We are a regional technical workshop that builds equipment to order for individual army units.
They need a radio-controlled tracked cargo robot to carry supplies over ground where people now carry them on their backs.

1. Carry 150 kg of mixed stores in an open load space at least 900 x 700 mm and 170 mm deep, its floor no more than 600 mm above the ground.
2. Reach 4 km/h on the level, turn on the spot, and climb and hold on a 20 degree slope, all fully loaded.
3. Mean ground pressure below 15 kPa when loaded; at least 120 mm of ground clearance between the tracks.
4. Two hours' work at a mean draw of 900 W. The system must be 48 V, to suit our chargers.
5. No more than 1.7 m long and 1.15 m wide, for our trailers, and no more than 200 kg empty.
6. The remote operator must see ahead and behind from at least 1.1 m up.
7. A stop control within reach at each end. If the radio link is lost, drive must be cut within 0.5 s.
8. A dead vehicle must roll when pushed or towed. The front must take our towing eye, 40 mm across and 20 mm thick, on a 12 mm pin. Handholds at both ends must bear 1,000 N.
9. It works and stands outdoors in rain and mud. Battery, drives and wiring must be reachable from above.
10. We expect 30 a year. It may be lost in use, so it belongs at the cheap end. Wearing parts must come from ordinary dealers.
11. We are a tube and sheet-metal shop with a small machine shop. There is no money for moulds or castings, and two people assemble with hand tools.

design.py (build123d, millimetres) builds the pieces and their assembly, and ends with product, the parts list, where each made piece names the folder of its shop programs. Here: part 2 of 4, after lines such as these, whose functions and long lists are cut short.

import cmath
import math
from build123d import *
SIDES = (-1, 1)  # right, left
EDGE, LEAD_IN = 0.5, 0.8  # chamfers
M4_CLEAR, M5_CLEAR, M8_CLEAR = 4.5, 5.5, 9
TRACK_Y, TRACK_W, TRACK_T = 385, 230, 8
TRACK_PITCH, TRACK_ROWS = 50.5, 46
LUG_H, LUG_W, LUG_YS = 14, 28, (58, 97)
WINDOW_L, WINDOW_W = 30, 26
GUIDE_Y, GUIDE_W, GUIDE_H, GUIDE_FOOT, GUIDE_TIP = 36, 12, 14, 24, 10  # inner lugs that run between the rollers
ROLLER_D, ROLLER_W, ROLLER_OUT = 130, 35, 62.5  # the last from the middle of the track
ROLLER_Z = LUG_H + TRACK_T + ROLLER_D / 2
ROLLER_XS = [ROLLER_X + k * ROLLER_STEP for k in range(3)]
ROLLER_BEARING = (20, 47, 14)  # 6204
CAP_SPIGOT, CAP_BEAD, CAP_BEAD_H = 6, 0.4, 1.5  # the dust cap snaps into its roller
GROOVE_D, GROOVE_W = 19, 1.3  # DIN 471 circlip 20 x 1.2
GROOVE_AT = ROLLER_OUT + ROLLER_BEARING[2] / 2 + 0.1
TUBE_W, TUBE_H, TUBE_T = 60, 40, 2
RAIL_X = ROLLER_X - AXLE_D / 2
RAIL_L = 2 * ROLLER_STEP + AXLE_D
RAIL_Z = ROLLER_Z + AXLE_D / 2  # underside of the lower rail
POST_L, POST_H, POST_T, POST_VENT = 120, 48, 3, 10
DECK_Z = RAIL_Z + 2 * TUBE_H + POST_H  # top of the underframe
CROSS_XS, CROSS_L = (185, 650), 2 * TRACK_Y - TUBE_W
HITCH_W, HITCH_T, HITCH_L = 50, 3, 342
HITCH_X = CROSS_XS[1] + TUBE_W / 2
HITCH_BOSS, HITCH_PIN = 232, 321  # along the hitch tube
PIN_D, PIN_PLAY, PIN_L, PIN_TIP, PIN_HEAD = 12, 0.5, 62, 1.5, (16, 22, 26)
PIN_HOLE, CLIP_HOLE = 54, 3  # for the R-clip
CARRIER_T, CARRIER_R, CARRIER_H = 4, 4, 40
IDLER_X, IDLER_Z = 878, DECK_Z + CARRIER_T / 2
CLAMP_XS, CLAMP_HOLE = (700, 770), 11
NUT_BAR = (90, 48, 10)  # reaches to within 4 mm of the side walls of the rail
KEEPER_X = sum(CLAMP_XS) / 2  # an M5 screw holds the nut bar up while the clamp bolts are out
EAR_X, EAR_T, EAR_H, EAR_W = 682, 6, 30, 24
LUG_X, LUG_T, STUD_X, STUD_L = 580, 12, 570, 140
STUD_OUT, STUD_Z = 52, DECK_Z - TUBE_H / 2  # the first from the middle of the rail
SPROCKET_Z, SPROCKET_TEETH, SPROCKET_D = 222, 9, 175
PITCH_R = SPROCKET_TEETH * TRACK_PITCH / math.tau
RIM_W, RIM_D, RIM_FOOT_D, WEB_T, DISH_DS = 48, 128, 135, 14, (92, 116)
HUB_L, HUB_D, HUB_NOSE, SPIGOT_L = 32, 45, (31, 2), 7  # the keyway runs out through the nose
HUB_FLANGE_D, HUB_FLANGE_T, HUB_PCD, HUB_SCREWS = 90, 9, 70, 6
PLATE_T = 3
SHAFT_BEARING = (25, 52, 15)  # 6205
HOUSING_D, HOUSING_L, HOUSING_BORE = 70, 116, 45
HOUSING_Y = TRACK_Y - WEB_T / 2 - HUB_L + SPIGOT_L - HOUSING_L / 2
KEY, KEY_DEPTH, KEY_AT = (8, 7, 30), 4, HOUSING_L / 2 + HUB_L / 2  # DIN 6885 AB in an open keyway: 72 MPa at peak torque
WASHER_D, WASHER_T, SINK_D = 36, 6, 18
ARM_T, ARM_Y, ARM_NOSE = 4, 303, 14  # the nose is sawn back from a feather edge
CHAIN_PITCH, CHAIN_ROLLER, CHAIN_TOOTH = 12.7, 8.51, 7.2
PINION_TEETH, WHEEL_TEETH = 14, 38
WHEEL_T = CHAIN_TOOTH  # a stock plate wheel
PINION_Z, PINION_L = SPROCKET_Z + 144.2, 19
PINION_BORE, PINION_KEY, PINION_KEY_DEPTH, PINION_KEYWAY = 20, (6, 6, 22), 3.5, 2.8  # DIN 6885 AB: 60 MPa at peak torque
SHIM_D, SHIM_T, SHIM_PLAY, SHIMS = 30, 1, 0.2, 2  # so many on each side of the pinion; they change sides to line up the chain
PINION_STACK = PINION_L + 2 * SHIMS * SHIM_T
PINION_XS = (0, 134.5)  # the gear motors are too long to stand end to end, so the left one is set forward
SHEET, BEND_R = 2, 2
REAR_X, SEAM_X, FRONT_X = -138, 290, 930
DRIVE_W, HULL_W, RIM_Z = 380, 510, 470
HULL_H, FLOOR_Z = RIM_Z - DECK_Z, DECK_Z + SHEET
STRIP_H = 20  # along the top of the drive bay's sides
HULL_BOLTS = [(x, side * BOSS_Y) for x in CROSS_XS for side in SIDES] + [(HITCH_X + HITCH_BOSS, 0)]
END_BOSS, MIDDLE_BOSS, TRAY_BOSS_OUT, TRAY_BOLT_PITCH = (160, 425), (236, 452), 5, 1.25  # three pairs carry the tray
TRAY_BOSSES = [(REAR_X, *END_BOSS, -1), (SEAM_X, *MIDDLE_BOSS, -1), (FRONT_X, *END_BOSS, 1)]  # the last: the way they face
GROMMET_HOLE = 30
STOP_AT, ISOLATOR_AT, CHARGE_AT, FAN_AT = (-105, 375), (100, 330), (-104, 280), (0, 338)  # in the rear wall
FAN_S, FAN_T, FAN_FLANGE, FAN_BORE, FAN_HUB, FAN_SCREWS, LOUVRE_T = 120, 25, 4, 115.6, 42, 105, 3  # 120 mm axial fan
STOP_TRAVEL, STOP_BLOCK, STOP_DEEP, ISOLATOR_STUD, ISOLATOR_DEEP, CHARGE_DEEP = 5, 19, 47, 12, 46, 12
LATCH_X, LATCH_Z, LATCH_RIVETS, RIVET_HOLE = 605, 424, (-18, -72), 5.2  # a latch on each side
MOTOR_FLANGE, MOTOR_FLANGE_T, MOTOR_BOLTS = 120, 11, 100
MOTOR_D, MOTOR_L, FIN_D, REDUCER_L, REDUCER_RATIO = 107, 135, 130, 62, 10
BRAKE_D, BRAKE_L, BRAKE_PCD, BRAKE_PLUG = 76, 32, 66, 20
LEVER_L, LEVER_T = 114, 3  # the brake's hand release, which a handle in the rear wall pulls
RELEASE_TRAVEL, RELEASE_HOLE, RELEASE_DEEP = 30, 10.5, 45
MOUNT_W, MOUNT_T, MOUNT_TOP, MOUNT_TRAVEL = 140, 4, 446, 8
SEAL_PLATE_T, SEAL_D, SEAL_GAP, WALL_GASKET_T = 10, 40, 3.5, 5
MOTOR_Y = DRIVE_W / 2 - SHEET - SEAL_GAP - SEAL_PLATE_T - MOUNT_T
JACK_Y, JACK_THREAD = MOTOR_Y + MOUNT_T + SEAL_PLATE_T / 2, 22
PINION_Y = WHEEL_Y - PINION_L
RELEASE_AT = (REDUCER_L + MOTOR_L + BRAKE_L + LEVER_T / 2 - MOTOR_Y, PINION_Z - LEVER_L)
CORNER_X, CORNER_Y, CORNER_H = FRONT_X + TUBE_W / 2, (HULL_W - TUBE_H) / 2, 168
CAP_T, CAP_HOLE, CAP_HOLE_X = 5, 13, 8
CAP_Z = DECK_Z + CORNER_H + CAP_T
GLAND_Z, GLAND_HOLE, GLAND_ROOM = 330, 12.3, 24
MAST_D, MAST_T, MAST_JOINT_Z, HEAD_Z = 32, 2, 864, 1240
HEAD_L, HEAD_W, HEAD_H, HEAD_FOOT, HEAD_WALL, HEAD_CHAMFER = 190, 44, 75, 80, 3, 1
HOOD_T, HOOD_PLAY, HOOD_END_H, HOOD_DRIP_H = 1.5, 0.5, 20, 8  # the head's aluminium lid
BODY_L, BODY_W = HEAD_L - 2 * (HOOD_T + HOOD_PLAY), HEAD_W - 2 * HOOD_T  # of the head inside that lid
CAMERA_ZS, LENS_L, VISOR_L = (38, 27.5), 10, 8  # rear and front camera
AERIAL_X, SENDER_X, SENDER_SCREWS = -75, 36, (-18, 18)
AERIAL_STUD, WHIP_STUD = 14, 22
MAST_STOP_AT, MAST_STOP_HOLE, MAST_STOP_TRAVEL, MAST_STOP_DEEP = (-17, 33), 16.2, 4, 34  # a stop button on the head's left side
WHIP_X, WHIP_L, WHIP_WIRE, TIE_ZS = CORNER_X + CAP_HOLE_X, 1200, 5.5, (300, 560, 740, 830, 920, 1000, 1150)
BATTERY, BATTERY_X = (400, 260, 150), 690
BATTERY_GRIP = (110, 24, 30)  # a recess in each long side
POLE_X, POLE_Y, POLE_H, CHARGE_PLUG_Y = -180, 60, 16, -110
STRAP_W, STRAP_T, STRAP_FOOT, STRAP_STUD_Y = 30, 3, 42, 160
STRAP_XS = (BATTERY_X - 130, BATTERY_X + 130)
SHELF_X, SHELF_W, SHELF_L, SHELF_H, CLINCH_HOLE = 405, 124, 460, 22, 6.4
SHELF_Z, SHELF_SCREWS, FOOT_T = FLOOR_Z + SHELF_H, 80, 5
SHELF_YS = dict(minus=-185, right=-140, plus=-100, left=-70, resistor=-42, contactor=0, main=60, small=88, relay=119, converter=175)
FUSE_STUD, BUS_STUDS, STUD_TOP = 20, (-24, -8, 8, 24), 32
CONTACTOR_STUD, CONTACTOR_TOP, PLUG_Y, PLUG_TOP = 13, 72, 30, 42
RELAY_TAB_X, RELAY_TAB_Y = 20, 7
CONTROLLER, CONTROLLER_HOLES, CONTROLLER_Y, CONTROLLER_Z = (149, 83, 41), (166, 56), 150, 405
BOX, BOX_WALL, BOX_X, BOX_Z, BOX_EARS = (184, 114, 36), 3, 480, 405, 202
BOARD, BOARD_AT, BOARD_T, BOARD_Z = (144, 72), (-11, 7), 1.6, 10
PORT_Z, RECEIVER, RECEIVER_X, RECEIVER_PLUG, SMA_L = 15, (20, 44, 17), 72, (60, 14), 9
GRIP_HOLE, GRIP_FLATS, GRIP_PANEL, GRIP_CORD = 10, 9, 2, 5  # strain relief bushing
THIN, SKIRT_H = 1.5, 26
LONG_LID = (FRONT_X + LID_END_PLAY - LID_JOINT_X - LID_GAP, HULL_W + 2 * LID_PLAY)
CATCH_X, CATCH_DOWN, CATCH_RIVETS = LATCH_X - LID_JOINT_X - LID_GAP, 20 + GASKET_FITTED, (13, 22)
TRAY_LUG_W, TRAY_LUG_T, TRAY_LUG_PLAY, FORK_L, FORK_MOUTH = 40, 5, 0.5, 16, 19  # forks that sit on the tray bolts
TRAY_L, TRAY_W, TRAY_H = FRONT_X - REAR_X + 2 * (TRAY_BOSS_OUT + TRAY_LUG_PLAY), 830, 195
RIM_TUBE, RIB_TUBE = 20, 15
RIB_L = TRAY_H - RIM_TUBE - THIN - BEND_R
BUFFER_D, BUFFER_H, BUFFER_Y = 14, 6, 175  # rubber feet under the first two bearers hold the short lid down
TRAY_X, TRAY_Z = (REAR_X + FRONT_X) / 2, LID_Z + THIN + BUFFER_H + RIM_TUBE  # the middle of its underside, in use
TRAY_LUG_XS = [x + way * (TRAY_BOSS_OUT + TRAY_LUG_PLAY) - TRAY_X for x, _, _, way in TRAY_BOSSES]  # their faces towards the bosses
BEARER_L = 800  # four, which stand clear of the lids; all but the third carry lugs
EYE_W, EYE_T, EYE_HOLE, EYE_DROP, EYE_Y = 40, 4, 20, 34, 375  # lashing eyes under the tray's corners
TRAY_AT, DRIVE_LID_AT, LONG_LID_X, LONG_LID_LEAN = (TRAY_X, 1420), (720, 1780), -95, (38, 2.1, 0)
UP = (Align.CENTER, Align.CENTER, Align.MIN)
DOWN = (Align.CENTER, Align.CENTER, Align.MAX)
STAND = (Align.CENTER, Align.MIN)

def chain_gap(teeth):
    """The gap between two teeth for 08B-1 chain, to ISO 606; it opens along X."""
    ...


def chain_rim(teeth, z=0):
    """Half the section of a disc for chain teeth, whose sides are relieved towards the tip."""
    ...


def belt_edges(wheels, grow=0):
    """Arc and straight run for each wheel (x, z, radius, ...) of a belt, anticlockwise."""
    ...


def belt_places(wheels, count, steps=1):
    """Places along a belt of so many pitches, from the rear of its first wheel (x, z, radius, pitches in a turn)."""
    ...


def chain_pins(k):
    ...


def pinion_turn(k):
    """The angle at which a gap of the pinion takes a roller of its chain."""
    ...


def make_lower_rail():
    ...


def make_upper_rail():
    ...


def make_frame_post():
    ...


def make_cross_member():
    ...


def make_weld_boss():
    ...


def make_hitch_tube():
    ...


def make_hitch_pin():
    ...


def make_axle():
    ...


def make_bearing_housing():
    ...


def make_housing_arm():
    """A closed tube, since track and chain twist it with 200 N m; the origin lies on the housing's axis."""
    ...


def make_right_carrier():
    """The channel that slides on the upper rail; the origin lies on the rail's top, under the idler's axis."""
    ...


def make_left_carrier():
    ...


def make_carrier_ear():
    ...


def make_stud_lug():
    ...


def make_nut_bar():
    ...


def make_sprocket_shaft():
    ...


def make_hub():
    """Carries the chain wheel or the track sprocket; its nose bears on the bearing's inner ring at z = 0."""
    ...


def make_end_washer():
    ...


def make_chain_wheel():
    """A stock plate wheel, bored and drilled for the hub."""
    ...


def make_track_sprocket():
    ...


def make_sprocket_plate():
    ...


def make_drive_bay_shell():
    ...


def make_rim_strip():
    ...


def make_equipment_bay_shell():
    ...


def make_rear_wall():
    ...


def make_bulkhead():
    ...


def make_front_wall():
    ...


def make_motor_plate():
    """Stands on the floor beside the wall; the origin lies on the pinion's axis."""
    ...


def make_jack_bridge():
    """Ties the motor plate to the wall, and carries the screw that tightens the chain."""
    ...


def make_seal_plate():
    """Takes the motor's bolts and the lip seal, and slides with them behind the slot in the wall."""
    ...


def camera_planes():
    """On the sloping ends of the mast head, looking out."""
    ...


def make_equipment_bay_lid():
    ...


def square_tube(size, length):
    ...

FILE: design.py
def make_tray_rib():
    return square_tube(RIB_TUBE, RIB_L)


def make_tray_bearer():
    return square_tube(RIM_TUBE, BEARER_L)


def tray_lug(bolt_z):
    """Hangs from a bearer. Its fork sits on an M8 bolt in a boss of the hull, which then clamps it."""
    seat = TRAY_Z - bolt_z + (M8_CLEAR - 8) / 2
    with BuildPart() as lug:
        with BuildSketch() as flat:
            Rectangle(TRAY_LUG_W, seat + FORK_L, align=(Align.CENTER, Align.MAX))
            fillet(flat.vertices().group_by(Axis.Y)[0], 5)
            with Locations((0, -seat - FORK_L)):
                SlotCenterToCenter(2 * FORK_L, M8_CLEAR, rotation=90, mode=Mode.SUBTRACT)
                RegularPolygon(FORK_MOUTH / 2, 4, mode=Mode.SUBTRACT)  # lead-in
        extrude(amount=TRAY_LUG_T)
    return lug.part


def make_end_tray_lug():
    return tray_lug(END_BOSS[1])


def make_middle_tray_lug():
    return tray_lug(MIDDLE_BOSS[1])


def make_lashing_eye():
    with BuildPart() as eye:
        with BuildSketch():
            Rectangle(EYE_W, EYE_DROP, align=(Align.CENTER, Align.MAX))
            with Locations((0, -EYE_DROP)):
                Circle(EYE_W / 2)
                Circle(EYE_HOLE / 2, mode=Mode.SUBTRACT)
        extrude(amount=EYE_T)
    return eye.part


# ---------------------------------------------------------------- bought running gear
def make_track():
    """Drawn as it lies round sprocket, rollers and idlers; X and Y here are the robot's X and Z."""
    r = (ROLLER_D + TRACK_T) / 2
    wheels = [(0, SPROCKET_Z, PITCH_R, SPROCKET_TEETH)] + [(x, z, r, math.tau * r / TRACK_PITCH) for x, z in ((ROLLER_XS[0], ROLLER_Z), (ROLLER_XS[-1], ROLLER_Z), (IDLER_X, IDLER_Z))]
    places = belt_places(wheels, TRACK_ROWS, 2)
    with BuildPart() as row:  # one row of tread, which stands out towards -Y
        with BuildSketch(Plane.XZ):
            with Locations(*[(0, side * y) for y in LUG_YS for side in SIDES]):
                Polygon((-9, -LUG_W / 2), (0, -LUG_W / 2), (9, 0), (0, LUG_W / 2), (-9, LUG_W / 2), (0, 0), align=None)
            for side in SIDES:
                Polygon((9, side * 26), (0, side * 38), (-9, side * 38), (0, side * 26), align=None)
        extrude(amount=TRACK_T / 2 + LUG_H)
        Box(12, TRACK_T / 2 + 5, 44, align=(Align.CENTER, Align.MAX, Align.CENTER))  # the clip on the cross rod
        with BuildSketch(*[Plane.XY.offset(side * GUIDE_Y) for side in SIDES]):
            top = TRACK_T / 2 + GUIDE_H
            Polygon((-GUIDE_FOOT / 2, 0), (GUIDE_FOOT / 2, 0), (GUIDE_TIP / 2, top), (-GUIDE_TIP / 2, top), align=None)
        extrude(amount=GUIDE_W / 2, both=True)
    with BuildPart() as track:
        with BuildSketch():
            add(Face(Wire(belt_edges(wheels, TRACK_T / 2))))
            add(Face(Wire(belt_edges(wheels, -TRACK_T / 2))), mode=Mode.SUBTRACT)
        extrude(amount=TRACK_W / 2, both=True)
        with Locations(*places[::2]):
            Box(WINDOW_L, 3 * TRACK_T, WINDOW_W, mode=Mode.SUBTRACT)
        with Locations(*places[1::2]):
            add(row.part)
    return track.part


def make_track_roller():
    """A rubber tyre on riveted steel flanges; the bearing goes in from +Z."""
    _, outside, width = ROLLER_BEARING
    with BuildPart() as roller:
        Cylinder(ROLLER_D / 2, ROLLER_W)
        fillet(roller.edges().filter_by(GeomType.CIRCLE), 5)
        with BuildSketch(*[Plane.XY.offset(side * ROLLER_W / 2) for side in SIDES]):
            Circle(46)
            Circle(29, mode=Mode.SUBTRACT)
        extrude(amount=5, both=True, mode=Mode.SUBTRACT)
        with PolarLocations(38, 8):
            Cylinder(3.5, ROLLER_W - 5)  # rivets
        Hole(20)
        with Locations((0, 0, -width / 2)):
            Cylinder(outside / 2 - 0.01, ROLLER_W, align=UP, mode=Mode.SUBTRACT)
        with Locations((0, 0, width / 2)):
            Cylinder(49.5 / 2, 1.85, align=UP, mode=Mode.SUBTRACT)  # for a DIN 472 circlip
        with Locations((0, 0, ROLLER_W / 2 - CAP_SPIGOT + CAP_BEAD_H)):
            Cylinder(outside / 2 + CAP_BEAD + 0.1, CAP_BEAD_H + 0.2, align=DOWN, mode=Mode.SUBTRACT)
    return roller.part


def make_dust_cap():
    with BuildPart() as cap:
        Cylinder(26, 5, align=UP)
        fillet(cap.edges().group_by(Axis.Z)[-1], 4)
        Cylinder(ROLLER_BEARING[1] / 2 - 0.05, CAP_SPIGOT, align=DOWN)
        with Locations((0, 0, -CAP_SPIGOT)):
            Cone(ROLLER_BEARING[1] / 2 - CAP_BEAD, ROLLER_BEARING[1] / 2 + CAP_BEAD, CAP_BEAD_H, align=UP)
        with Locations((0, 0, 3)):
            Cylinder(21.5, 10, align=DOWN, mode=Mode.SUBTRACT)
    return cap.part


def make_outer_ring(bore, outside, width):
    with BuildPart() as ring:
        Cylinder(outside / 2, width, align=UP)
        chamfer(ring.edges().filter_by(GeomType.CIRCLE), EDGE)
        with Locations((0, 0, 0), (0, 0, width)):
            Cylinder(outside / 2 - 4, 0.6, mode=Mode.SUBTRACT)  # the seals
        Hole(bore / 2 + 4.35)
    return ring.part


def make_inner_ring(bore, outside, width):
    with BuildPart() as ring:
        Cylinder(bore / 2 + 4.3, width, align=UP)
        Hole(bore / 2)
        chamfer(ring.edges().filter_by(GeomType.CIRCLE).group_by(SortBy.RADIUS)[0], EDGE)
    return ring.part


def make_shaft_circlip():
    """DIN 471, 20 x 1.2."""
    inner, lug, back, gap = GROOVE_D / 2, 4, 2.6, 3.6
    eye = (gap + lug) / 2
    with BuildPart() as clip:
        with BuildSketch():
            with Locations((0, 0.2 * back)):
                Circle(inner + 0.8 * back)
            with Locations((0, -0.6 * inner)):
                Rectangle(gap + 2 * lug, inner + lug, align=(Align.CENTER, Align.MAX))
            Circle(inner + lug, mode=Mode.INTERSECT)
            Circle(inner, mode=Mode.SUBTRACT)
            Rectangle(gap, inner + 2 * lug, align=(Align.CENTER, Align.MAX), mode=Mode.SUBTRACT)
            with Locations(*[(side * eye, -math.sqrt((inner + lug / 2) ** 2 - eye**2)) for side in SIDES]):
                Circle(1, mode=Mode.SUBTRACT)  # for the pliers
        extrude(amount=1.2)
    return clip.part


def make_bore_circlip():
    """DIN 472, 47 x 1.75."""
    outer, lug, back, gap, eye = 49.5 / 2, 6.4, 4.4, 7.3, 2.5
    with BuildPart() as clip:
        with BuildSketch():
            Circle(outer)
            with Locations((0, -0.2 * back)):
                Circle(outer - 0.8 * back, mode=Mode.SUBTRACT)
            with Locations((0, lug - outer + 0.8)):
                Rectangle(gap + 4 * eye, lug, align=(Align.CENTER, Align.MAX))
            Circle(outer, mode=Mode.INTERSECT)
            Rectangle(gap, 2 * outer, align=(Align.CENTER, Align.MAX), mode=Mode.SUBTRACT)
            with Locations(*[(side * (gap / 2 + eye), -20) for side in SIDES]):
                Circle(eye / 2, mode=Mode.SUBTRACT)  # for the pliers
        extrude(amount=1.75)
    return clip.part


def make_chain(k):
    """Drawn as it lies round its wheels; X and Y here are the robot's X and Z."""
    pins = chain_pins(k)
    with BuildSketch() as plate:
        SlotCenterToCenter(CHAIN_PITCH, 11.8)
        with GridLocations(0, CHAIN_PITCH + 9.4, 1, 2):
            Circle(CHAIN_PITCH / 2, mode=Mode.SUBTRACT)
    links = [Location((a + b) / 2, (0, 0, math.degrees(math.atan2(b.Y - a.Y, b.X - a.X)))) for a, b in zip(pins, pins[1:] + pins[:1])]
    with BuildPart() as chain:
        with Locations(*pins):
            Cylinder(4.45 / 2, 17)
            Cylinder(CHAIN_ROLLER / 2, 7.75)
        for z, first in ((4.75, 0), (6.6, 1)):  # inner and outer plates
            with BuildSketch(*[Plane.XY.offset(side * z) for side in SIDES]):
                with Locations(*links[first::2]):
                    add(plate.sketch)
            extrude(amount=0.8, both=True)
    return chain.part


def make_pinion():
    with BuildPart() as pinion:
        Cylinder(20, PINION_L, align=UP)
        revolve(chain_rim(PINION_TEETH, PINION_L - CHAIN_TOOTH), Axis.Z)
        with BuildSketch():
            with PolarLocations(0, PINION_TEETH):
                add(chain_gap(PINION_TEETH))
        extrude(amount=PINION_L, mode=Mode.SUBTRACT)
        Hole(PINION_BORE / 2)
        Box(PINION_BORE / 2 + PINION_KEYWAY, PINION_KEY[0], PINION_L, align=(Align.MIN, Align.CENTER, Align.MIN), mode=Mode.SUBTRACT)
    return pinion.part


def make_key(width, height, length):
    """DIN 6885 AB; its round end lies towards -X."""
    with BuildPart() as key:
        with BuildSketch():
            SlotOverall(length, width)
            Rectangle(length / 2, width, align=(Align.MIN, Align.CENTER))
        extrude(amount=height)
    return key.part


def make_shaft_seal():
    with BuildPart() as seal:
        with BuildSketch(Plane.XZ):
            Polygon((14, 0), (20.1, 0), (20.1, 7), (18, 7), (18, 2), (14.6, 2), (14.6, 6.6), (14, 6.6), (12.5, 5), (14, 2), (12.5, 0.6), align=None)
        revolve(axis=Axis.Z)
    return seal.part


# ---------------------------------------------------------------- bought gear motor: its flange lies on z = 0, the motor towards +Z
MOTOR_END = REDUCER_L + MOTOR_L
OUTPUT_SHOULDER, OUTPUT_L = MOTOR_Y - PINION_Y + SHIMS * SHIM_T, PINION_STACK - 0.5
PHASE_Z, HALL_Z = REDUCER_L + 30, REDUCER_L + 14  # the plugs
OUTPUT_BEARING, OUTPUT_BEARING_ZS = (25, 47, 12), (2, 16)
ROTOR_BEARING, ROTOR_BEARING_ZS = (12, 32, 10), (REDUCER_L + 2, MOTOR_END - 12)


def make_reducer_housing():
    with BuildPart() as housing:
        with BuildSketch():
            RectangleRounded(MOTOR_FLANGE, MOTOR_FLANGE, 10)
            with GridLocations(MOTOR_BOLTS, MOTOR_BOLTS, 2, 2):
                Circle(4.5, mode=Mode.SUBTRACT)
        extrude(amount=MOTOR_FLANGE_T)
        Cylinder(50, REDUCER_L, align=UP)
        Cylinder(SEAL_D / 2 - 0.03, MOUNT_T + 2.5, align=DOWN)  # pilot
        with Locations((0, 0, REDUCER_L)):
            Hole(13)
            Hole(OUTPUT_BEARING[1] / 2, REDUCER_L - OUTPUT_BEARING_ZS[0])
            Hole(38, 32)  # ring gear, 108 teeth
    return housing.part


def make_reducer_output():
    with BuildPart() as output:
        with Locations((0, 0, OUTPUT_SHOULDER)):
            Cylinder(12.5, 32 - OUTPUT_SHOULDER, align=UP)
            Cylinder(PINION_BORE / 2 - 0.01, OUTPUT_L, align=DOWN)
        with Locations((0, 0, 28)):
            Cylinder(15, 3, align=UP)
        with Locations((0, 0, 31)):
            Cylinder(32, 8, align=UP)  # planet carrier
        with Locations((0, 0, 39)):
            with PolarLocations(21, 3):
                Cylinder(16.6, 19, align=UP)  # planets, 48 teeth
        with BuildSketch(Plane.YZ.offset(PINION_BORE / 2 - PINION_KEY_DEPTH)):
            with Locations((0, OUTPUT_SHOULDER - OUTPUT_L)):
                SlotOverall(2 * PINION_KEY[2], PINION_KEY[0], rotation=90)
        extrude(amount=PINION_KEY[1], mode=Mode.SUBTRACT)
        with Locations(Plane.YX.offset(OUTPUT_L - OUTPUT_SHOULDER)):
            Hole(4, 16)  # M8
    return output.part


def make_motor_case():
    with BuildPart() as case:
        with BuildSketch(Plane.XY.offset(REDUCER_L)):
            Circle(MOTOR_D / 2)
        extrude(amount=MOTOR_L)
        with BuildSketch(Plane.XY.offset(REDUCER_L + 6)):  # fins, which leave a way to the four bolts
            for a in (-30, -20, -10, 0, 10, 20, 30):
                with PolarLocations((FIN_D + MOTOR_D) / 4 - 1, 4, a):
                    Rectangle((FIN_D - MOTOR_D) / 2 + 2, 3)
        extrude(amount=MOTOR_L - 12)
        with Locations((MOTOR_D / 2 - 4, 0, (PHASE_Z + HALL_Z) / 2)):
            Box((FIN_D - MOTOR_D) / 2 + 4, 28, 36, align=(Align.MIN, Align.CENTER, Align.CENTER))  # terminal box
        with Locations((0, 0, REDUCER_L + MOTOR_L / 2)):
            Cylinder(49, MOTOR_L - 24, mode=Mode.SUBTRACT)
            Cylinder(ROTOR_BEARING[1] / 2, MOTOR_L - 4, mode=Mode.SUBTRACT)
            Hole(7)
        for z, d in ((PHASE_Z, 13), (HALL_Z, 9)):
            with Locations(Plane.YZ.offset(FIN_D / 2) * Pos(0, z)):
                Hole(d / 2, 4)
    return case.part


def make_motor_stator():
    with BuildPart() as stator:
        with BuildSketch(Plane.XY.offset(REDUCER_L + MOTOR_L / 2)):
            Circle(49)
            Circle(28, mode=Mode.SUBTRACT)
            with PolarLocations(30, 12):
                Rectangle(22, 2.5, mode=Mode.SUBTRACT)
        extrude(amount=36, both=True)
        with Locations((0, 0, REDUCER_L + MOTOR_L / 2)):
            with PolarLocations(37, 12, 15):
                Box(12, 12, 96)  # coils
    return stator.part


def make_motor_rotor():
    with BuildPart() as rotor:
        with Locations((0, 0, 40)):
            Cylinder(4.2, REDUCER_L - 40, align=UP)  # sun, 12 teeth
        with Locations((0, 0, REDUCER_L)):
            Cylinder(5.98, MOTOR_L + 18, align=UP)
        with Locations((0, 0, REDUCER_L + MOTOR_L / 2)):
            Cylinder(8, MOTOR_L - 24.2)
            Cylinder(27.5, 72)  # magnets
    return rotor.part


def make_unit_bearing(bore, outside, width):
    with BuildPart() as bearing:
        Cylinder(outside / 2, width, align=UP)
        Hole(bore / 2 + 0.02)
    return bearing.part


def make_brake_body():
    with BuildPart() as body:
        with Locations((0, 0, 6.2)):
            Cylinder(BRAKE_D / 2, BRAKE_L - 6.2, align=UP)
        chamfer(body.edges().group_by(Axis.Z)[-1], 1)
        with Locations((0, 0, 11.2)):
            Cylinder(BRAKE_D / 2, 0.6, mode=Mode.SUBTRACT)  # air gap between armature and coil
        with PolarLocations(BRAKE_PCD / 2, 3, 90):
            Cylinder(3.5, BRAKE_L + 4, align=UP)  # screws in their sleeves
        with Locations((0, 0, BRAKE_L)):  # the release lever turns on this spigot, behind its collar
            Cylinder(13, LEVER_T + 2, align=UP)
        with Locations((0, 0, BRAKE_L + LEVER_T + 0.1)):
            Cylinder(16, 1.9, align=UP)
        Hole(10.5)
        with Locations((0, -BRAKE_D / 2, BRAKE_PLUG)):
            Box(12, 10, 10)  # plug
    return body.part


def make_brake_disc():
    with BuildPart() as disc:
        with Locations((0, 0, 0.1)):
            Cylinder(28, 6, align=UP)
            Cylinder(10, 17.9, align=UP)
        Hole(5.98)
    return disc.part


def make_brake_lever():
    """Turns a ball ramp in the brake, which lifts the armature off the disc."""
    with BuildPart() as lever:
        with BuildSketch(Plane.XY.offset(BRAKE_L)):
            Circle(22)
            SlotCenterPoint((0, -LEVER_L / 2), (0, -LEVER_L), 14)
            Circle(13.05, mode=Mode.SUBTRACT)
        extrude(amount=LEVER_T)
    return lever.part


def make_release_sleeve():
    """The wall's outer face lies on z = 0."""
    with BuildPart() as sleeve:
        extrude(hexagon(16), 6)
        Cylinder(5, RELEASE_DEEP, align=DOWN)  # M10
        Hole(3.05)
    return sleeve.part


def make_release_handle():
    """It is pulled out, and locks there by a twist."""
    with BuildPart() as grip:
        with Locations((0, 0, 6)):
            Cylinder(3, RELEASE_DEEP + 6, align=DOWN)
            Cylinder(5, 24, align=UP)
        with Locations(Plane.YZ * Pos(0, 30)):
            Cylinder(6, 44)
    return grip.part


# ---------------------------------------------------------------- bought electrics
def make_battery():
    with BuildPart() as battery:
        Box(*BATTERY, align=UP)
        fillet(battery.edges().filter_by(Axis.Z), 10)
        chamfer(battery.edges().group_by(Axis.Z)[0], 2)
        with Locations(*[(POLE_X, side * POLE_Y, BATTERY[2]) for side in SIDES]):
            Cylinder(12, 5, align=UP)
            Cylinder(4, POLE_H, align=UP)
        with Locations((POLE_X, CHARGE_PLUG_Y, BATTERY[2])):
            Box(22, 14, POLE_H, align=UP)  # charging plug
        with Locations((0, 0, BATTERY[2])):
            Box(150, 180, 4, mode=Mode.SUBTRACT)  # cover of the management board
        with Locations((0, 0, BATTERY[2] - BATTERY_GRIP[2])):
            with GridLocations(0, BATTERY[1] - BATTERY_GRIP[1], 1, 2):
                Box(*BATTERY_GRIP, mode=Mode.SUBTRACT)
    return battery.part


def make_controller():
    """Its leads leave at -X."""
    length, width, height = CONTROLLER
    with BuildPart() as case:
        Box(length, width, height, align=UP)
        fillet(case.edges().filter_by(Axis.X).group_by(Axis.Z)[-1], 5)
        with Locations((0, 0, height)):
            with GridLocations(0, 5.5, 1, 12):
                Box(length - 6, 2.5, 5, mode=Mode.SUBTRACT)
        with BuildSketch():
            RectangleRounded(CONTROLLER_HOLES[0] + 16, width - 10, 4)
            with GridLocations(*CONTROLLER_HOLES, 2, 2):
                Circle(3.5, mode=Mode.SUBTRACT)
        extrude(amount=SHEET)
        with BuildSketch(Plane.YZ.offset(-length / 2)):
            with Locations((0, 24)):
                RectangleRounded(42, 28, 6)
        extrude(amount=-4)
    return case.part


def foot_plate(width):
    with BuildSketch() as foot:
        RectangleRounded(SHELF_SCREWS + 16, width, 4)
        with GridLocations(SHELF_SCREWS, 0, 2, 1):
            Circle(2.75, mode=Mode.SUBTRACT)
    return foot.sketch


def stud_block(studs, bar):
    with BuildPart() as block:
        extrude(foot_plate(24), FOOT_T)
        Box(SHELF_SCREWS - 16, 24, 16, align=UP)
        with Locations((0, 0, 16)):
            Box(SHELF_SCREWS - 20, 14, 2, align=UP)
            Box(*bar, align=UP)
        with BuildSketch(Plane.XY.offset(18)):
            with Locations(*[(x, 0) for x in studs]):
                RegularPolygon(5, 6, major_radius=False)
        extrude(amount=8)
        with Locations(*[(x, 0) for x in studs]):
            Cylinder(3, STUD_TOP, align=UP)
    return block.part


def make_fuse_holder():
    return stud_block((-FUSE_STUD, FUSE_STUD), (22, 16, 10))


def make_bus_bar():
    return stud_block(BUS_STUDS, (SHELF_SCREWS - 20, 14, 3))


def make_contactor():
    with BuildPart() as contactor:
        extrude(foot_plate(36), FOOT_T)
        Cylinder(26, CONTACTOR_TOP - 14, align=UP)
        fillet(contactor.edges().group_by(Axis.Z)[-1], 3)
        with GridLocations(2 * CONTACTOR_STUD, 0, 2, 1):
            Cylinder(8, CONTACTOR_TOP - 10, align=UP)
            Cylinder(4, CONTACTOR_TOP, align=UP)
        with Locations((0, PLUG_Y, 20)):
            Box(12, 12, PLUG_TOP - 20, align=UP)  # coil plug
    return contactor.part


def make_precharge_relay():
    with BuildPart() as relay:
        extrude(foot_plate(30), FOOT_T)
        Box(SHELF_SCREWS - 24, 30, PLUG_TOP - 8, align=UP)
        with GridLocations(RELAY_TAB_X, 2 * RELAY_TAB_Y, 3, 2):
            Box(8, 5, PLUG_TOP, align=UP)  # tabs in their boots
    return relay.part


def make_precharge_resistor():
    with BuildPart() as resistor:
        extrude(foot_plate(22), FOOT_T)
        Box(SHELF_SCREWS - 20, 22, 20, align=UP)
        with GridLocations(2 * FUSE_STUD, 0, 2, 1):
            Cylinder(3, STUD_TOP, align=UP)
    return resistor.part


def make_fan_frame():
    """The wall's inner face lies on z = 0, and the air flows towards +Z."""
    with BuildPart() as frame:
        with BuildSketch(Plane.XY, Plane.XY.offset(FAN_T - FAN_FLANGE)):
            RectangleRounded(FAN_S, FAN_S, 6)
        extrude(amount=FAN_FLANGE)
        Cylinder(FAN_S / 2 - 0.2, FAN_T, align=UP)
        Hole(FAN_BORE / 2)
        with GridLocations(FAN_SCREWS, FAN_SCREWS, 2, 2):
            Hole(2.15)
        with BuildSketch(Plane.XY.offset(FAN_T)):  # the motor's base on its four struts
            Circle(FAN_HUB / 2)
            Rectangle(FAN_S - 2, 4.4)
            Rectangle(4.4, FAN_S - 2)
        extrude(amount=-3.4)
        with Locations((0, 0, FAN_T)):
            Cylinder(4, FAN_T - 5, align=DOWN)  # bearing tube
    return frame.part


def make_fan_rotor():
    with BuildPart() as rotor:
        with Locations((0, 0, 11)):
            Cylinder(FAN_HUB / 2, 21)
            with PolarLocations(37.5, 7):
                Box(36, 28, 1.5, rotation=(35, 0, 0))  # blades
        with Locations((0, 0, FAN_T)):
            Hole(4.05, FAN_T - 4.9)
    return rotor.part


def make_fan_louvre():
    """The wall's outer face lies on z = 0; its slats shed the rain towards -Y."""
    with BuildPart() as louvre:
        with Locations((0, 0, 7)):
            with GridLocations(0, 9, 1, 13):
                Box(FAN_S, 1.5, 12, rotation=(45, 0, 0))
        Cylinder(FAN_BORE / 2 + 1, 12, align=UP, mode=Mode.INTERSECT)
        with BuildSketch():
            Circle(FAN_S / 2)
            Circle(FAN_BORE / 2, mode=Mode.SUBTRACT)
        extrude(amount=12)
        with BuildSketch():
            RectangleRounded(FAN_S + 6, FAN_S + 6, 8)
            Circle(FAN_BORE / 2, mode=Mode.SUBTRACT)
            with GridLocations(FAN_SCREWS, FAN_SCREWS, 2, 2):
                Circle(M4_CLEAR / 2, mode=Mode.SUBTRACT)
        extrude(amount=LOUVRE_T)
    return louvre.part


def make_converter():
    with BuildPart() as converter:
        extrude(foot_plate(74), FOOT_T)
        Box(SHELF_SCREWS - 16, 74, PLUG_TOP - 8, align=UP)
        with Locations((0, 0, PLUG_TOP - 8)):
            with GridLocations(6, 0, 10, 1):
                Box(3, 44, 10, mode=Mode.SUBTRACT)
            with GridLocations(0, 2 * PLUG_Y, 1, 2):
                Box(30, 10, 8, align=UP)  # plugs for 48 V and 12 V
    return converter.part


def make_stop_button_body():
    with BuildPart() as body:
        Cylinder(29.5 / 2, 11, align=UP)
        fillet(body.edges().group_by(Axis.Z)[-1], 1.2)
        Cylinder(11, 13, align=DOWN)  # M22
        with Locations((0, 0, 11)):
            Hole(9.17, STOP_TRAVEL + 1)
    return body.part


def make_stop_button_head():
    with BuildPart() as head:
        with Locations((0, 0, 20)):
            Cylinder(20, 19, align=UP)
        fillet(head.edges().group_by(Axis.Z)[-1], 9.5)
        fillet(head.edges().group_by(Axis.Z)[0], 1.5)
        with Locations((0, 0, 10.2)):
            Cylinder(9.02, 10, align=UP)
    return head.part


def make_stop_button_nut(d, outside, height):
    with BuildPart() as nut:
        with Locations((0, 0, -SHEET - height / 2)):
            Cylinder(outside / 2, height)
            with PolarLocations(outside / 2, 12):
                Hole(outside / 20)
            Hole(d / 2)
    return nut.part


def make_stop_button_contacts():
    with BuildPart() as contacts:
        with Locations((0, 0, -13)):
            Box(29.5, 29.5, 6, align=DOWN)
        fillet(contacts.edges().filter_by(Axis.Z), 2)
        with Locations(*[(side * 5, 0, -19) for side in SIDES]):
            Box(9.7, 2 * STOP_BLOCK, STOP_DEEP - 19, align=DOWN)
        with Locations((0, 0, 8 - STOP_DEEP)):
            with GridLocations(10, 2 * STOP_BLOCK, 2, 2):
                Box(4.5, 12, 4.5, mode=Mode.SUBTRACT)  # the wires go in at the blocks' ends
    return contacts.part


def make_mast_stop_body():
    with BuildPart() as body:
        Cylinder(10, 5, align=UP)
        fillet(body.edges().group_by(Axis.Z)[-1], 1.2)
        Cylinder(8, 9.5, align=DOWN)  # M16 x 1
        with Locations((0, 0, 5)):
            Hole(6.7, MAST_STOP_TRAVEL + 1)
    return body.part


def make_mast_stop_head():
    with BuildPart() as head:
        with Locations((0, 0, 13)):
            Cylinder(15, 14, align=UP)
        fillet(head.edges().group_by(Axis.Z)[-1], 7)
        fillet(head.edges().group_by(Axis.Z)[0], 1.5)
        with Locations((0, 0, 4.2)):
            Cylinder(6.55, 10, align=UP)
    return head.part


def make_mast_stop_contacts():
    with BuildPart() as contacts:
        with Locations((0, 0, -9.5)):
            Box(20, 20, 6, align=DOWN)
            fillet(contacts.edges().filter_by(Axis.Z), 2)
            with GridLocations(8.8, 0, 2, 1):
                Box(8.5, 17.8, MAST_STOP_DEEP - 15.5, align=DOWN)
            with GridLocations(8.8, 13.3, 2, 2):
                Box(2.8, 0.5, MAST_STOP_DEEP - 9.5, align=DOWN)  # solder tabs
    return contacts.part


def make_ring_nut(d, outside, height):
    with BuildPart() as nut:
        Cylinder(outside / 2, height, align=UP)
        with PolarLocations(outside / 2, 8):
            Hole(outside / 20)
        Hole(d / 2)
    return nut.part


def make_isolator_body():
    """Stands behind the wall, whose inner face lies on z = 0."""
    with BuildPart() as body:
        Cylinder(26, 32, align=DOWN)
        Cylinder(11, 16, align=UP)  # M22
        with GridLocations(2 * ISOLATOR_STUD, 0, 2, 1):
            Cylinder(4, ISOLATOR_DEEP, align=DOWN)
        with Locations((0, 0, 16)):
            Hole(6.05, 20)  # for the key's stem
    return body.part


def make_isolator_key():
    with BuildPart() as key:
        Cylinder(6, 18, align=DOWN)
        Cylinder(9, 8, align=UP)
        with Locations((0, 0, 8)):
            Box(10, 44, 20, align=UP)
        fillet(key.edges().filter_by(Axis.X).group_by(Axis.Z)[-1], 8)
    return key.part


def make_charge_socket():
    """Its female contacts lie sunk in the insulator."""
    with BuildPart() as socket:
        Cylinder(12.5, 3, align=UP)
        Cylinder(10, 2 * CHARGE_DEEP)  # M20
        with Locations((0, 0, CHARGE_DEEP)):
            Hole(8, 9)
        Cylinder(6.8, CHARGE_DEEP - 1, align=UP)
        with Locations((0, 0, CHARGE_DEEP)):
            with GridLocations(7, 0, 2, 1):
                Hole(1.6, CHARGE_DEEP)
    return socket.part


def make_receiver():
    with BuildPart() as receiver:
        Box(*RECEIVER, align=UP)
        fillet(receiver.edges().filter_by(Axis.Z), 3)
        with Locations(Plane.XZ.offset(RECEIVER[1] / 2) * Pos(0, PORT_Z - BOX_WALL)):
            Cylinder(6.35 / 2, SMA_L, align=UP)  # SMA jack
    return receiver.part


def make_camera():
    """The wall's inner face lies on z = 0."""
    with BuildPart() as camera:
        Box(19, 19, 12, align=DOWN)
        Cylinder(6, LENS_L, align=UP)  # M12 lens
        with Locations((0, 0, LENS_L)):
            Hole(4, 0.8)
    return camera.part


def make_video_sender():
    with BuildPart() as sender:
        Box(50, 26, 14, align=DOWN)
        with Locations((0, 0, -14)):
            with GridLocations(0, 4, 1, 6):
                Box(28, 2, 4, mode=Mode.SUBTRACT)
        with Locations(*[(x, 0) for x in SENDER_SCREWS]):
            Hole(1.5, 8)  # M3
    return sender.part

def make_rod_aerial():
    with BuildPart() as aerial:
        with BuildSketch(Plane.XZ):
            Polygon((0, -AERIAL_STUD), (4, -AERIAL_STUD), (4, 0), (6.5, 0), (6.5, 90), (3.5, 115), (3, 220), (0, 222), align=None)
        revolve(axis=Axis.Z)
    return aerial.part


def make_whip_aerial():
    """A stud, a stiff foot, a spring and the whip."""
    turns = [(r, 190 + 3 * k + dz) for k in range(18) for r, dz in ((8, 0), (9.5, 1.5))]
    with BuildPart() as whip:
        with BuildSketch(Plane.XZ):
            Polygon((0, -WHIP_STUD), (6, -WHIP_STUD), (6, 0), (11, 0), (11, 24), (8, 28), *turns, (8, 244), (4, 262), (4, WHIP_L - 3), (0, WHIP_L), align=None)
        revolve(axis=Axis.Z)
    return whip.part


def make_cable_tie():
    with BuildPart() as tie:
        with BuildSketch():
            for grow, mode in ((1, Mode.ADD), (0, Mode.SUBTRACT)):
                add(Face(Wire(belt_edges([(0, 0, 4), (WHIP_WIRE, 0, 1.6)], grow))), mode=mode)
            with Locations((-6.5, 0)):
                Rectangle(4, 4.5)
        extrude(amount=2.5)
    return tie.part


def make_grommet():
    with BuildPart() as grommet:
        with Locations((0, 0, 1.1), (0, 0, -SHEET - 1.1)):
            Cylinder(17.5, 2.2)
        fillet(grommet.edges().filter_by(GeomType.CIRCLE), 0.88)
        Cylinder(GROMMET_HOLE / 2, SHEET, align=DOWN)
        Hole(10)
    return grommet.part


def make_cap_grommet():
    with BuildPart() as grommet:
        Cylinder(8.5, 1.5, align=DOWN)
        Cylinder(CAP_HOLE / 2 + 0.2, CAP_T, align=UP)
        Hole(3.5)
    return grommet.part


def make_cord_grip():
    """Its head seats on z = 0, and its barb snaps in behind the wall."""
    head, tail = 5.6, 8.4
    with BuildPart() as grip:
        Cylinder(GRIP_HOLE / 2 - 0.1, GRIP_PANEL + 0.1, align=DOWN)
        with Locations((0, 0, -tail)):
            Cone(GRIP_HOLE / 2 - 0.9, GRIP_HOLE / 2 + 0.5, tail - GRIP_PANEL - 0.1, align=UP)
        Box(2 * GRIP_HOLE, GRIP_FLATS - 0.2, 2 * tail, mode=Mode.INTERSECT)
        with BuildSketch():
            Circle(6.5)
            Rectangle(13, GRIP_FLATS + 2.4, mode=Mode.INTERSECT)
        extrude(amount=head)
        fillet(grip.edges().group_by(Axis.Z)[-1], 0.8)
        Hole(GRIP_CORD / 2)
        Box(2 * GRIP_HOLE, 0.3, tail, align=DOWN, mode=Mode.SUBTRACT)  # between its halves
    return grip.part


def make_socket_cap():
    with BuildPart() as cap:
        Cylinder(12.5, 11, align=UP)
        fillet(cap.edges().group_by(Axis.Z)[-1], 2)
        Cylinder(9.8, CHARGE_DEEP - 3, align=UP, mode=Mode.SUBTRACT)
        with BuildSketch(Plane.XY.offset(-3)):  # the tether's ring lies round the socket's flange
            Circle(15.5)
            Circle(12.5, mode=Mode.SUBTRACT)
        extrude(amount=1.5)
        with BuildSketch(Plane.YZ):
            with BuildLine():
                FilletPolyline((-14, -2.25), (-30, -2.25), (-30, 8), (-11, 8), radius=4)
            trace(line_width=1.5)
        extrude(amount=3, both=True)
    return cap.part


def make_gland():
    with BuildPart() as gland:
        with BuildSketch():
            RegularPolygon(7.5, 6, major_radius=False)
        extrude(amount=3.5)
        Cylinder(6, 8, align=DOWN)  # M12 x 1.5
        Cylinder(6, 6, align=UP)
        with Locations((0, 0, 5.5)):
            Cylinder(8.3, 16.5, align=UP)
        chamfer(gland.edges().group_by(Axis.Z)[-1], 2)
        Hole(3.3)
    return gland.part


# ---------------------------------------------------------------- bought latch: its back lies on z = 0, the lever's tail towards -X
LATCH_T, LATCH_W, LATCH_TAIL, LATCH_PIVOT, LATCH_TOP = 2, 34, 94, 12.4, 22.2
BAIL_PIVOT, BAIL_L, BAIL_W, BAIL_D, BAIL_SWUNG = (-16, 0, 9.2), 44, 42, 4, 158


def make_latch_base():
    width = LATCH_W - 2 * LATCH_T - 0.4
    with BuildPart() as base:
        with Locations((7, 0, 0)):
            Box(89, width, LATCH_T, align=(Align.MAX, Align.CENTER, Align.MIN))
        with BuildSketch(*[Plane.XZ.offset(side * (width - LATCH_T) / 2) for side in SIDES]):
            Rectangle(14, LATCH_PIVOT, align=STAND)
            with Locations((0, LATCH_PIVOT)):
                Circle(7)
        extrude(amount=LATCH_T / 2, both=True)
        with Locations(Plane.XZ * Pos(0, LATCH_PIVOT)):
            Cylinder(2.5, LATCH_W + 1.6)
        with Locations(*[(x, 0) for x in LATCH_RIVETS]):
            Hole(RIVET_HOLE / 2)
    return base.part


def make_latch_lever():
    with BuildPart() as lever:
        with BuildSketch(Plane.XZ):
            with Locations((0, LATCH_PIVOT)):
                Circle(LATCH_TOP - LATCH_PIVOT)
            Polygon((0, LATCH_TOP), (-LATCH_TAIL, LATCH_TOP), (-LATCH_TAIL, LATCH_TOP - 5), (-24, 3), (0, LATCH_PIVOT - 9.4), align=None)
        extrude(amount=LATCH_W / 2, both=True)
        with Locations((0, 0, LATCH_TOP - LATCH_T)):
            Box(3 * LATCH_TAIL, LATCH_W - 2 * LATCH_T, LATCH_TOP, align=DOWN, mode=Mode.SUBTRACT)
            Box(20, LATCH_W - 2 * LATCH_T, 3 * LATCH_T, mode=Mode.SUBTRACT)
        with Locations(Plane.XZ * Pos(0, LATCH_PIVOT)):
            Hole(2.55)
        with Locations(Plane.XZ * Pos(BAIL_PIVOT[0], BAIL_PIVOT[2])):
            Hole(BAIL_D / 2 + 0.05)
    return lever.part


def make_latch_bail():
    """About its own pivot."""
    y, end = BAIL_W / 2, LATCH_W / 2 - LATCH_T - 1
    with BuildPart() as bail:
        with BuildLine():
            path = FilletPolyline((0, -end), (0, -y), (BAIL_L, -y), (BAIL_L, y), (0, y), (0, end), radius=3)
        with BuildSketch(Plane.XZ.offset(end)):
            Circle(BAIL_D / 2)
        sweep(path=path)
    return bail.part


def make_catch_plate():
    curl = BAIL_PIVOT[2] + 0.75 * BAIL_D  # where the hook starts to bend over the bail
    with BuildPart() as catch:
        with BuildSketch():
            with Locations((10.15, 0)):
                RectangleRounded(20, 36, 3)
            with Locations(*[(CATCH_RIVETS[0], side * CATCH_RIVETS[1] / 2) for side in SIDES]):
                Circle(2.75, mode=Mode.SUBTRACT)
        extrude(amount=LATCH_T)
        with BuildSketch(Plane.XZ):
            with BuildLine():
                FilletPolyline((4, LATCH_T / 2), (-LATCH_T / 2, LATCH_T / 2), (-LATCH_T / 2, curl), radius=LATCH_T / 2 + 0.1)
                CenterArc((BAIL_D, curl), BAIL_D + LATCH_T / 2, 180, -90)
            trace(line_width=LATCH_T)
        extrude(amount=9.5, both=True)
    return catch.part


def make_r_clip():
    """DIN 11024; its straight leg lies on the X axis, and the other one grips the pin."""
    wire, length, loop, bend, y = 2.5, 45, 6, 5, 8
    grip = (PIN_D + wire) / 2 + 0.05
    x = math.sqrt((grip + bend) ** 2 - y**2)
    back = -x - math.sqrt((bend + loop) ** 2 - (y - loop) ** 2)
    f, g, tip = loop / (loop + bend), grip / (grip + bend), length + back - loop - wire / 2
    with BuildPart() as clip:
        with BuildLine() as path:
            leg = Line((tip, 0), (back, 0))
            for end in ((back - f * (x + back), loop + f * (y - loop)), (-g * x, g * y), (g * x, g * y), (x + 0.77 * bend, y - 0.64 * bend)):
                leg = TangentArc(leg @ 1, end, tangent=leg % 1)
        with BuildSketch(Plane.YZ.offset(tip)):
            Circle(wire / 2)
        sweep(path=path.line)
    return clip.part


# ---------------------------------------------------------------- fasteners
def hexagon(across):
    with BuildSketch() as sketch:
        RegularPolygon(across / 2, 6, major_radius=False)
    return sketch.sketch


def make_round_screw(d, length, head_d, head_h, edge, key):
    with BuildPart() as screw:
        Cylinder(head_d / 2, head_h, align=UP)
        fillet(screw.edges().group_by(Axis.Z)[-1], edge)
        Cylinder(d / 2, length, align=DOWN)
        extrude(Plane.XY.offset(head_h) * hexagon(key), -0.6 * head_h, mode=Mode.SUBTRACT)
    return screw.part


def make_countersunk_screw(d, length, head_d):
    with BuildPart() as screw:
        Cone(d / 2, head_d / 2, (head_d - d) / 2, align=DOWN)
        Cylinder(d / 2, length, align=DOWN)
        extrude(hexagon(5), -3, mode=Mode.SUBTRACT)
    return screw.part


def make_flange_bolt(d, length, across, height, flange):
    with BuildPart() as bolt:
        extrude(hexagon(across), height)
        Cylinder(flange / 2, 1.5, align=UP)
        Cylinder(d / 2, length, align=DOWN)
    return bolt.part


def make_nut(d, across, height, flange=0):
    with BuildPart() as nut:
        extrude(hexagon(across), height)
        if flange:
            Cylinder(flange / 2, 1.1, align=UP)
        Hole(d / 2)
    return nut.part


def make_nylon_insert_nut(d, across, hex_h, height, flange=0):
    with BuildPart() as nut:
        extrude(hexagon(across), hex_h)
        Cylinder(0.47 * across, height, align=UP)
        chamfer(nut.edges().group_by(Axis.Z)[-1], d / 10)
        if flange:
            Cylinder(flange / 2, 1.1, align=UP)
        Hole(d / 2)
    return nut.part


def make_clinch_nut():
    """M5; the sheet's face lies on z = 0."""
    with BuildPart() as nut:
        Cylinder(8.7 / 2, 2, align=UP)
        Cylinder(CLINCH_HOLE / 2, 0.9, align=DOWN)
        Hole(2.5)
    return nut.part


def make_buffer():
    with BuildPart() as buffer:
        Cone(0.42 * BUFFER_D, BUFFER_D / 2, BUFFER_H, align=DOWN)
    return buffer.part


def make_rod(d, length):
    with BuildPart() as rod:
        Cylinder(d / 2, length, align=DOWN)
    return rod.part


def make_weld_stud(d, length):
    with BuildPart() as stud:
        Cylinder(d / 2 + 0.75, 1, align=UP)
        Cylinder(d / 2, length, align=UP)
    return stud.part


def make_washer(bore, outside, thickness):
    with BuildPart() as washer:
        Cylinder(outside / 2, thickness, align=UP)
        Hole(bore / 2)
    return washer.part


def make_rivet(d, grip):
    with BuildPart() as rivet:
        Cylinder(d / 2, grip, align=DOWN)
        Cone(0.87 * d, 0.4 * d, 0.5 * d, align=UP)
        with Locations((0, 0, -grip)):
            Cone(0.4 * d, 0.87 * d, 0.5 * d, align=DOWN)
    return rivet.part


# ---------------------------------------------------------------- places
def place(x, y, z, z_dir=(0, 0, 1), x_dir=None):
    return Plane((x, y, z), x_dir or ((0, 1, 0) if z_dir[0] else (1, 0, 0)), z_dir).location


def across(x, y, z, way, turn=0):
    """A piece's Z along the robot's Y, and its X turned up from the front."""
    return place(x, y, z, (0, way, 0), (math.cos(math.radians(turn)), 0, math.sin(math.radians(turn))))


def heading(spot, way):
    """A direction of a placed piece, in the robot's axes."""
    return (spot * Pos(*way)).position - spot.position


def strut_place(handle_at, y, way, slope):
    down = Vector(-way * math.cos(math.radians(slope)), 0, -math.sin(math.radians(slope)))
    return Plane((handle_at[0], y, handle_at[1]), down, (way * down.Z, 0, -way * down.X)).location


def swing_centre(start, end, angle):
    """The point of a plane about which a turn by that angle takes start to end."""
    turn = cmath.rect(1, math.radians(angle))
    centre = (complex(*end) - turn * complex(*start)) / (1 - turn)
    return centre.real, centre.imag


def axis_and_angle(turn):
    x, y, z = [heading(turn, way) for way in ((1, 0, 0), (0, 1, 0), (0, 0, 1))]
    return Vector(y.Z - z.Y, z.X - x.Z, x.Y - y.X).normalized(), math.degrees(math.acos((x.X + y.Y + z.Z - 1) / 2))


if __name__ == "__main__":
    stations = [(x, ROLLER_Z) for x in ROLLER_XS] + [(IDLER_X, IDLER_Z)]
    roller_spots = [(x, side * TRACK_Y + way * ROLLER_OUT, z, way) for side in SIDES for x, z in stations for way in SIDES]
    rollers = [across(*spot) for spot in roller_spots]
    shafts = [across(0, side * HOUSING_Y, SPROCKET_Z, side, 180) for side in SIDES]
    shaft_ends = [across(0, side * (HOUSING_Y + way * HOUSING_L / 2), SPROCKET_Z, side * way, 180) for side in SIDES for way in SIDES]
    wheel_seats, sprocket_seats = [[end * Pos(0, 0, HUB_L - SPIGOT_L) for end in shaft_ends[k::2]] for k in (0, 1)]
    hub_screws = PolarLocations(HUB_PCD / 2, HUB_SCREWS).local_locations
    motors = [across(x, side * MOTOR_Y, PINION_Z, -side) for side, x in zip(SIDES, PINION_XS)]
    outputs = [across(x, side * MOTOR_Y, PINION_Z, -side, pinion_turn(k)) for k, (side, x) in enumerate(zip(SIDES, PINION_XS))]
    pinions = [output * Pos(0, 0, OUTPUT_SHOULDER) * Rot(180, 0, 0) for output in outputs]
    brakes = [across(x, side * (MOTOR_Y - MOTOR_END), PINION_Z, -side, 90 - 90 * side) for side, x in zip(SIDES, PINION_XS)]
    mounts = [place(x, side * MOTOR_Y, PINION_Z, (0, side, 0), (-side, 0, 0)) for side, x in zip(SIDES, PINION_XS)]
    studs = [place(0, side * (TRACK_Y + STUD_OUT), STUD_Z, (1, 0, 0), (0, side, 0)) for side in SIDES]
    hull_bolts = [Pos(x, y, DECK_Z) for x, y in HULL_BOLTS]
    tray_bosses = [place(x + way * TRAY_BOSS_OUT, side * y, z, (way, 0, 0)) for x, y, z, way in TRAY_BOSSES for side in SIDES]
    corners = [Pos(CORNER_X, side * CORNER_Y, 0) for side in SIDES]
    mast, head = corners[0], corners[0] * Pos(0, 0, HEAD_Z)
    head_top, mast_stop = head * Pos(0, 0, HEAD_H + HOOD_T), head * across(MAST_STOP_AT[0], BODY_W / 2, MAST_STOP_AT[1], 1)
    cameras = [head * plane.location for plane in camera_planes()]
    whip = Pos(WHIP_X, CORNER_Y, CAP_Z)
    glands = [place(FRONT_X - SHEET, side * CORNER_Y, GLAND_Z, (-1, 0, 0)) for side in SIDES]
    latches = [place(LATCH_X, side * HULL_W / 2, LATCH_Z, (0, side, 0), (0, 0, 1)) for side in SIDES]
    stop, isolator, charge = [place(REAR_X, *at, (-1, 0, 0)) for at in (STOP_AT, ISOLATOR_AT, CHARGE_AT)]
    fan, louvre = place(REAR_X + SHEET, *FAN_AT, (1, 0, 0)), place(REAR_X, *FAN_AT, (-1, 0, 0), (0, -1, 0))
    fan_screws = GridLocations(FAN_SCREWS, FAN_SCREWS, 2, 2).local_locations
    releases = [place(REAR_X, -side * RELEASE_AT[0], RELEASE_AT[1], (-1, 0, 0)) for side in SIDES]  # each behind its brake, across the middle
    behind_wall = Pos(0, 0, -SHEET) * Rot(180, 0, 0)
    shelf = {name: Pos(SHELF_X, y, SHELF_Z) for name, y in SHELF_YS.items()}
    shelf_holes = [spot * Pos(side * SHELF_SCREWS / 2, 0) for spot in shelf.values() for side in SIDES]
    controllers = [place(SEAM_X + SHEET, side * CONTROLLER_Y, CONTROLLER_Z, (1, 0, 0), (0, side, 0)) for side in SIDES]
    box = across(BOX_X, HULL_W / 2 - SHEET, BOX_Z, -1)
    board = box * Pos(*BOARD_AT, BOARD_Z)
    small_studs = [c * spot for c in controllers for spot in GridLocations(*CONTROLLER_HOLES, 2, 2).local_locations] + [box * Pos(side * BOX_EARS / 2, 0) for side in SIDES]
    strap_studs = [Pos(x, side * STRAP_STUD_Y, FLOOR_Z) for x in STRAP_XS for side in SIDES]

    tray = Pos(TRAY_AT[0], TRAY_AT[1] + TRAY_H, TRAY_W / 2) * Rot(90, 0, 0)
    tray_x, tray_y, rim_z = TRAY_L / 2 - THIN, TRAY_W / 2 - THIN, TRAY_H - RIM_TUBE / 2
    lugs = [[tray * place(x, side * y, 0, (way, 0, 0), (0, way, 0)) for side in SIDES] for x, (_, y, _, way) in zip(TRAY_LUG_XS, TRAY_BOSSES)]
    eyes = [tray * place(way * (TRAY_L / 2 - RIM_TUBE), side * EYE_Y, 0, (-way, 0, 0), (0, -way, 0)) for way in SIDES for side in SIDES]
    short_lid = Pos(*DRIVE_LID_AT, TRAY_W + SKIRT_H) * Rot(0, 0, -90)
    long_cover, catch_plate, lean = make_equipment_bay_lid(), make_catch_plate(), Rot(*LONG_LID_LEAN)
    catches = [place(CATCH_X, side * (LONG_LID[1] / 2 + THIN), -CATCH_DOWN, (0, side, 0), (0, 0, 1)) for side in SIDES]
    leaning = Compound([lean * long_cover, *[lean * catch * catch_plate for catch in catches]]).bounding_box()
    long_lid = Pos(LONG_LID_X, TRAY_AT[1] + TRAY_H - THIN - leaning.max.Y, -leaning.min.Z) * lean
    catches = [long_lid * catch for catch in catches]

    def copies(piece, *places):
        return [spot * piece for spot in places]

    def lifted(places, height):
        return [spot * Pos(0, 0, height) for spot in places]

    bolt_m8, screw_m5 = make_flange_bolt(8, 16, 13, 8.1, 18), make_round_screw(5, 10, 9.5, 2.75, 2.2, 3)
    tapping_screw = make_round_screw(2.9, 9.5, 5.6, 2.4, 1.2, 2)
    fuse_holder, bus_bar, weld_boss, thin_nut = make_fuse_holder(), make_bus_bar(), make_weld_boss(), make_nut(12, 18, 6)

    assembly = Compound(children=[
        *copies(make_lower_rail(), *[Pos(RAIL_X, side * TRACK_Y, RAIL_Z + TUBE_H / 2) for side in SIDES]),  # Lower rail
        *copies(make_upper_rail(), *[Pos(RAIL_X, side * TRACK_Y, DECK_Z - TUBE_H / 2) for side in SIDES]),  # Upper rail
        *copies(make_frame_post(), *[Pos(RAIL_X + x, side * TRACK_Y, RAIL_Z + TUBE_H) * Rot(0, 0, 90 + 90 * side) for side in SIDES for x in (POST_L / 2, RAIL_L - POST_L / 2)]),  # Frame post
        *copies(make_cross_member(), *[Pos(x, 0, DECK_Z - TUBE_H / 2) * Rot(0, 0, 90) for x in CROSS_XS]),  # Cross member
        Pos(HITCH_X, 0, DECK_Z - HITCH_W / 2) * make_hitch_tube(),  # Hitch tube-1
        Pos(HITCH_X + HITCH_PIN, 0, DECK_Z) * make_hitch_pin(),  # Hitch pin-1
        Pos(HITCH_X + HITCH_PIN, 0, DECK_Z - HITCH_W - 2.6) * make_washer(13, 24, 2.5),  # Pin washer-1
        Pos(HITCH_X + HITCH_PIN, 0, DECK_Z - PIN_HOLE) * make_r_clip(),  # R-clip-1
        *copies(weld_boss, *hull_bolts, *tray_bosses),  # Weld boss
        *copies(make_axle(), *[across(x, side * TRACK_Y, z, 1) for side in SIDES for x, z in stations]),  # Axle
        *copies(make_housing_arm(), *[Pos(0, side * ARM_Y, SPROCKET_Z) for side in SIDES]),  # Housing arm
        *copies(make_bearing_housing(), *shafts),  # Bearing housing
        Pos(IDLER_X, -TRACK_Y, DECK_Z) * make_right_carrier(),  # Right idler carrier-1
        Pos(IDLER_X, TRACK_Y, DECK_Z) * make_left_carrier(),  # Left idler carrier-1
        *copies(make_carrier_ear(), *lifted(studs, EAR_X + EAR_T / 2)),  # Carrier ear
        *copies(make_stud_lug(), *lifted(studs, LUG_X + LUG_T / 2)),  # Stud lug
        *copies(make_rod(12, STUD_L), *lifted(studs, STUD_X + STUD_L)),  # Tension stud
        *copies(thin_nut, *lifted(studs, LUG_X - 6), *lifted(studs, EAR_X - 16.8)),  # Lock nut
        *copies(make_nut(12, 18, 10.8), *lifted(studs, EAR_X - 10.8)),  # Tension nut
        *copies(make_nut_bar(), *[Pos(KEEPER_X, side * TRACK_Y, DECK_Z - TUBE_T - NUT_BAR[2]) for side in SIDES]),  # Nut bar
        *copies(screw_m5, *[Pos(KEEPER_X, side * TRACK_Y, DECK_Z) for side in SIDES]),  # Keeper screw with thread lock
        *copies(make_flange_bolt(10, 20, 15, 9.2, 22.3), *[Pos(x, side * TRACK_Y, DECK_Z + CARRIER_T) for side in SIDES for x in CLAMP_XS]),  # Clamp bolt
        *copies(make_track_roller(), *rollers),  # Track roller
        *copies(make_outer_ring(*ROLLER_BEARING), *lifted(rollers, -ROLLER_BEARING[2] / 2)),  # Roller bearing outer ring
        *copies(make_inner_ring(*ROLLER_BEARING), *lifted(rollers, -ROLLER_BEARING[2] / 2)),  # Roller bearing inner ring
        *copies(make_bore_circlip(), *lifted(rollers, ROLLER_BEARING[2] / 2)),  # Bore circlip
        *copies(make_shaft_circlip(), *lifted(rollers, GROOVE_AT - ROLLER_OUT)),  # Shaft circlip
        *copies(make_dust_cap(), *lifted(rollers, ROLLER_W / 2)),  # Dust cap
        *copies(make_sprocket_shaft(), *shafts),  # Sprocket shaft
        *copies(make_outer_ring(*SHAFT_BEARING), *lifted(shaft_ends, -SHAFT_BEARING[2])),  # Shaft bearing outer ring
        *copies(make_inner_ring(*SHAFT_BEARING), *lifted(shaft_ends, -SHAFT_BEARING[2])),  # Shaft bearing inner ring
        *copies(make_key(*KEY), *[end * place(SHAFT_BEARING[0] / 2 - KEY_DEPTH, 0, HUB_L / 2, (1, 0, 0), (0, 0, 1)) for end in shaft_ends]),  # Hub key
        *copies(make_hub(), *shaft_ends),  # Hub
        *copies(make_end_washer(), *lifted(shaft_ends, HUB_L + WASHER_T)),  # End washer
        *copies(make_countersunk_screw(8, 20, 17.9), *lifted(shaft_ends, HUB_L + WASHER_T - 0.05)),  # End screw with thread lock
        *copies(make_chain_wheel(), *wheel_seats),  # Chain wheel
        *copies(make_round_screw(8, 16, 14, 4.4, 3.5, 5), *[seat * spot for seat in lifted(wheel_seats, WHEEL_T) for spot in hub_screws]),  # Chain wheel screw with thread lock
        *copies(make_track_sprocket(), *lifted(sprocket_seats, WEB_T / 2)),  # Track sprocket
        *copies(make_sprocket_plate(), *lifted(sprocket_seats, WEB_T)),  # Sprocket plate
        *copies(make_round_screw(8, 25, 14, 4.4, 3.5, 5), *[seat * spot for seat in lifted(sprocket_seats, WEB_T + PLATE_T) for spot in hub_screws]),  # Sprocket screw with thread lock
        *copies(make_track(), *[across(0, side * TRACK_Y, 0, -1) for side in SIDES]),  # Track
        Pos(0, 0, DECK_Z) * make_drive_bay_shell(),  # Drive bay shell-1
        Pos(0, 0, DECK_Z) * make_equipment_bay_shell(),  # Equipment bay shell-1
        *copies(make_rim_strip(), *[across((REAR_X + SEAM_X) / 2, side * DRIVE_W / 2, RIM_Z - STRIP_H / 2, side) for side in SIDES]),  # Rim strip
        place(REAR_X, 0, FLOOR_Z, (1, 0, 0)) * make_rear_wall(),  # Rear wall-1
        place(SEAM_X, 0, FLOOR_Z, (1, 0, 0)) * make_bulkhead(),  # Bulkhead-1
        place(FRONT_X - SHEET, 0, FLOOR_Z, (1, 0, 0)) * make_front_wall(),  # Front wall-1
        *copies(bolt_m8, *lifted(hull_bolts, SHEET)),  # Hull bolt with thread lock
        # While the tray is off, its bolts stay in their bosses, one turn loose; their nylon patches keep them from walking out
        *copies(make_flange_bolt(8, 20, 13, 8.1, 18), *lifted(tray_bosses, TRAY_LUG_PLAY + TRAY_LUG_T + TRAY_BOLT_PITCH)),  # Tray bolt
        *copies(make_motor_plate(), *mounts),  # Motor plate
        *copies(make_jack_bridge(), *[place(x, side * MOTOR_Y, MOUNT_TOP, x_dir=(side, 0, 0)) for side, x in zip(SIDES, PINION_XS)]),  # Jack bridge
        *copies(make_seal_plate(), *lifted(mounts, JACK_Y - MOTOR_Y)),  # Seal plate
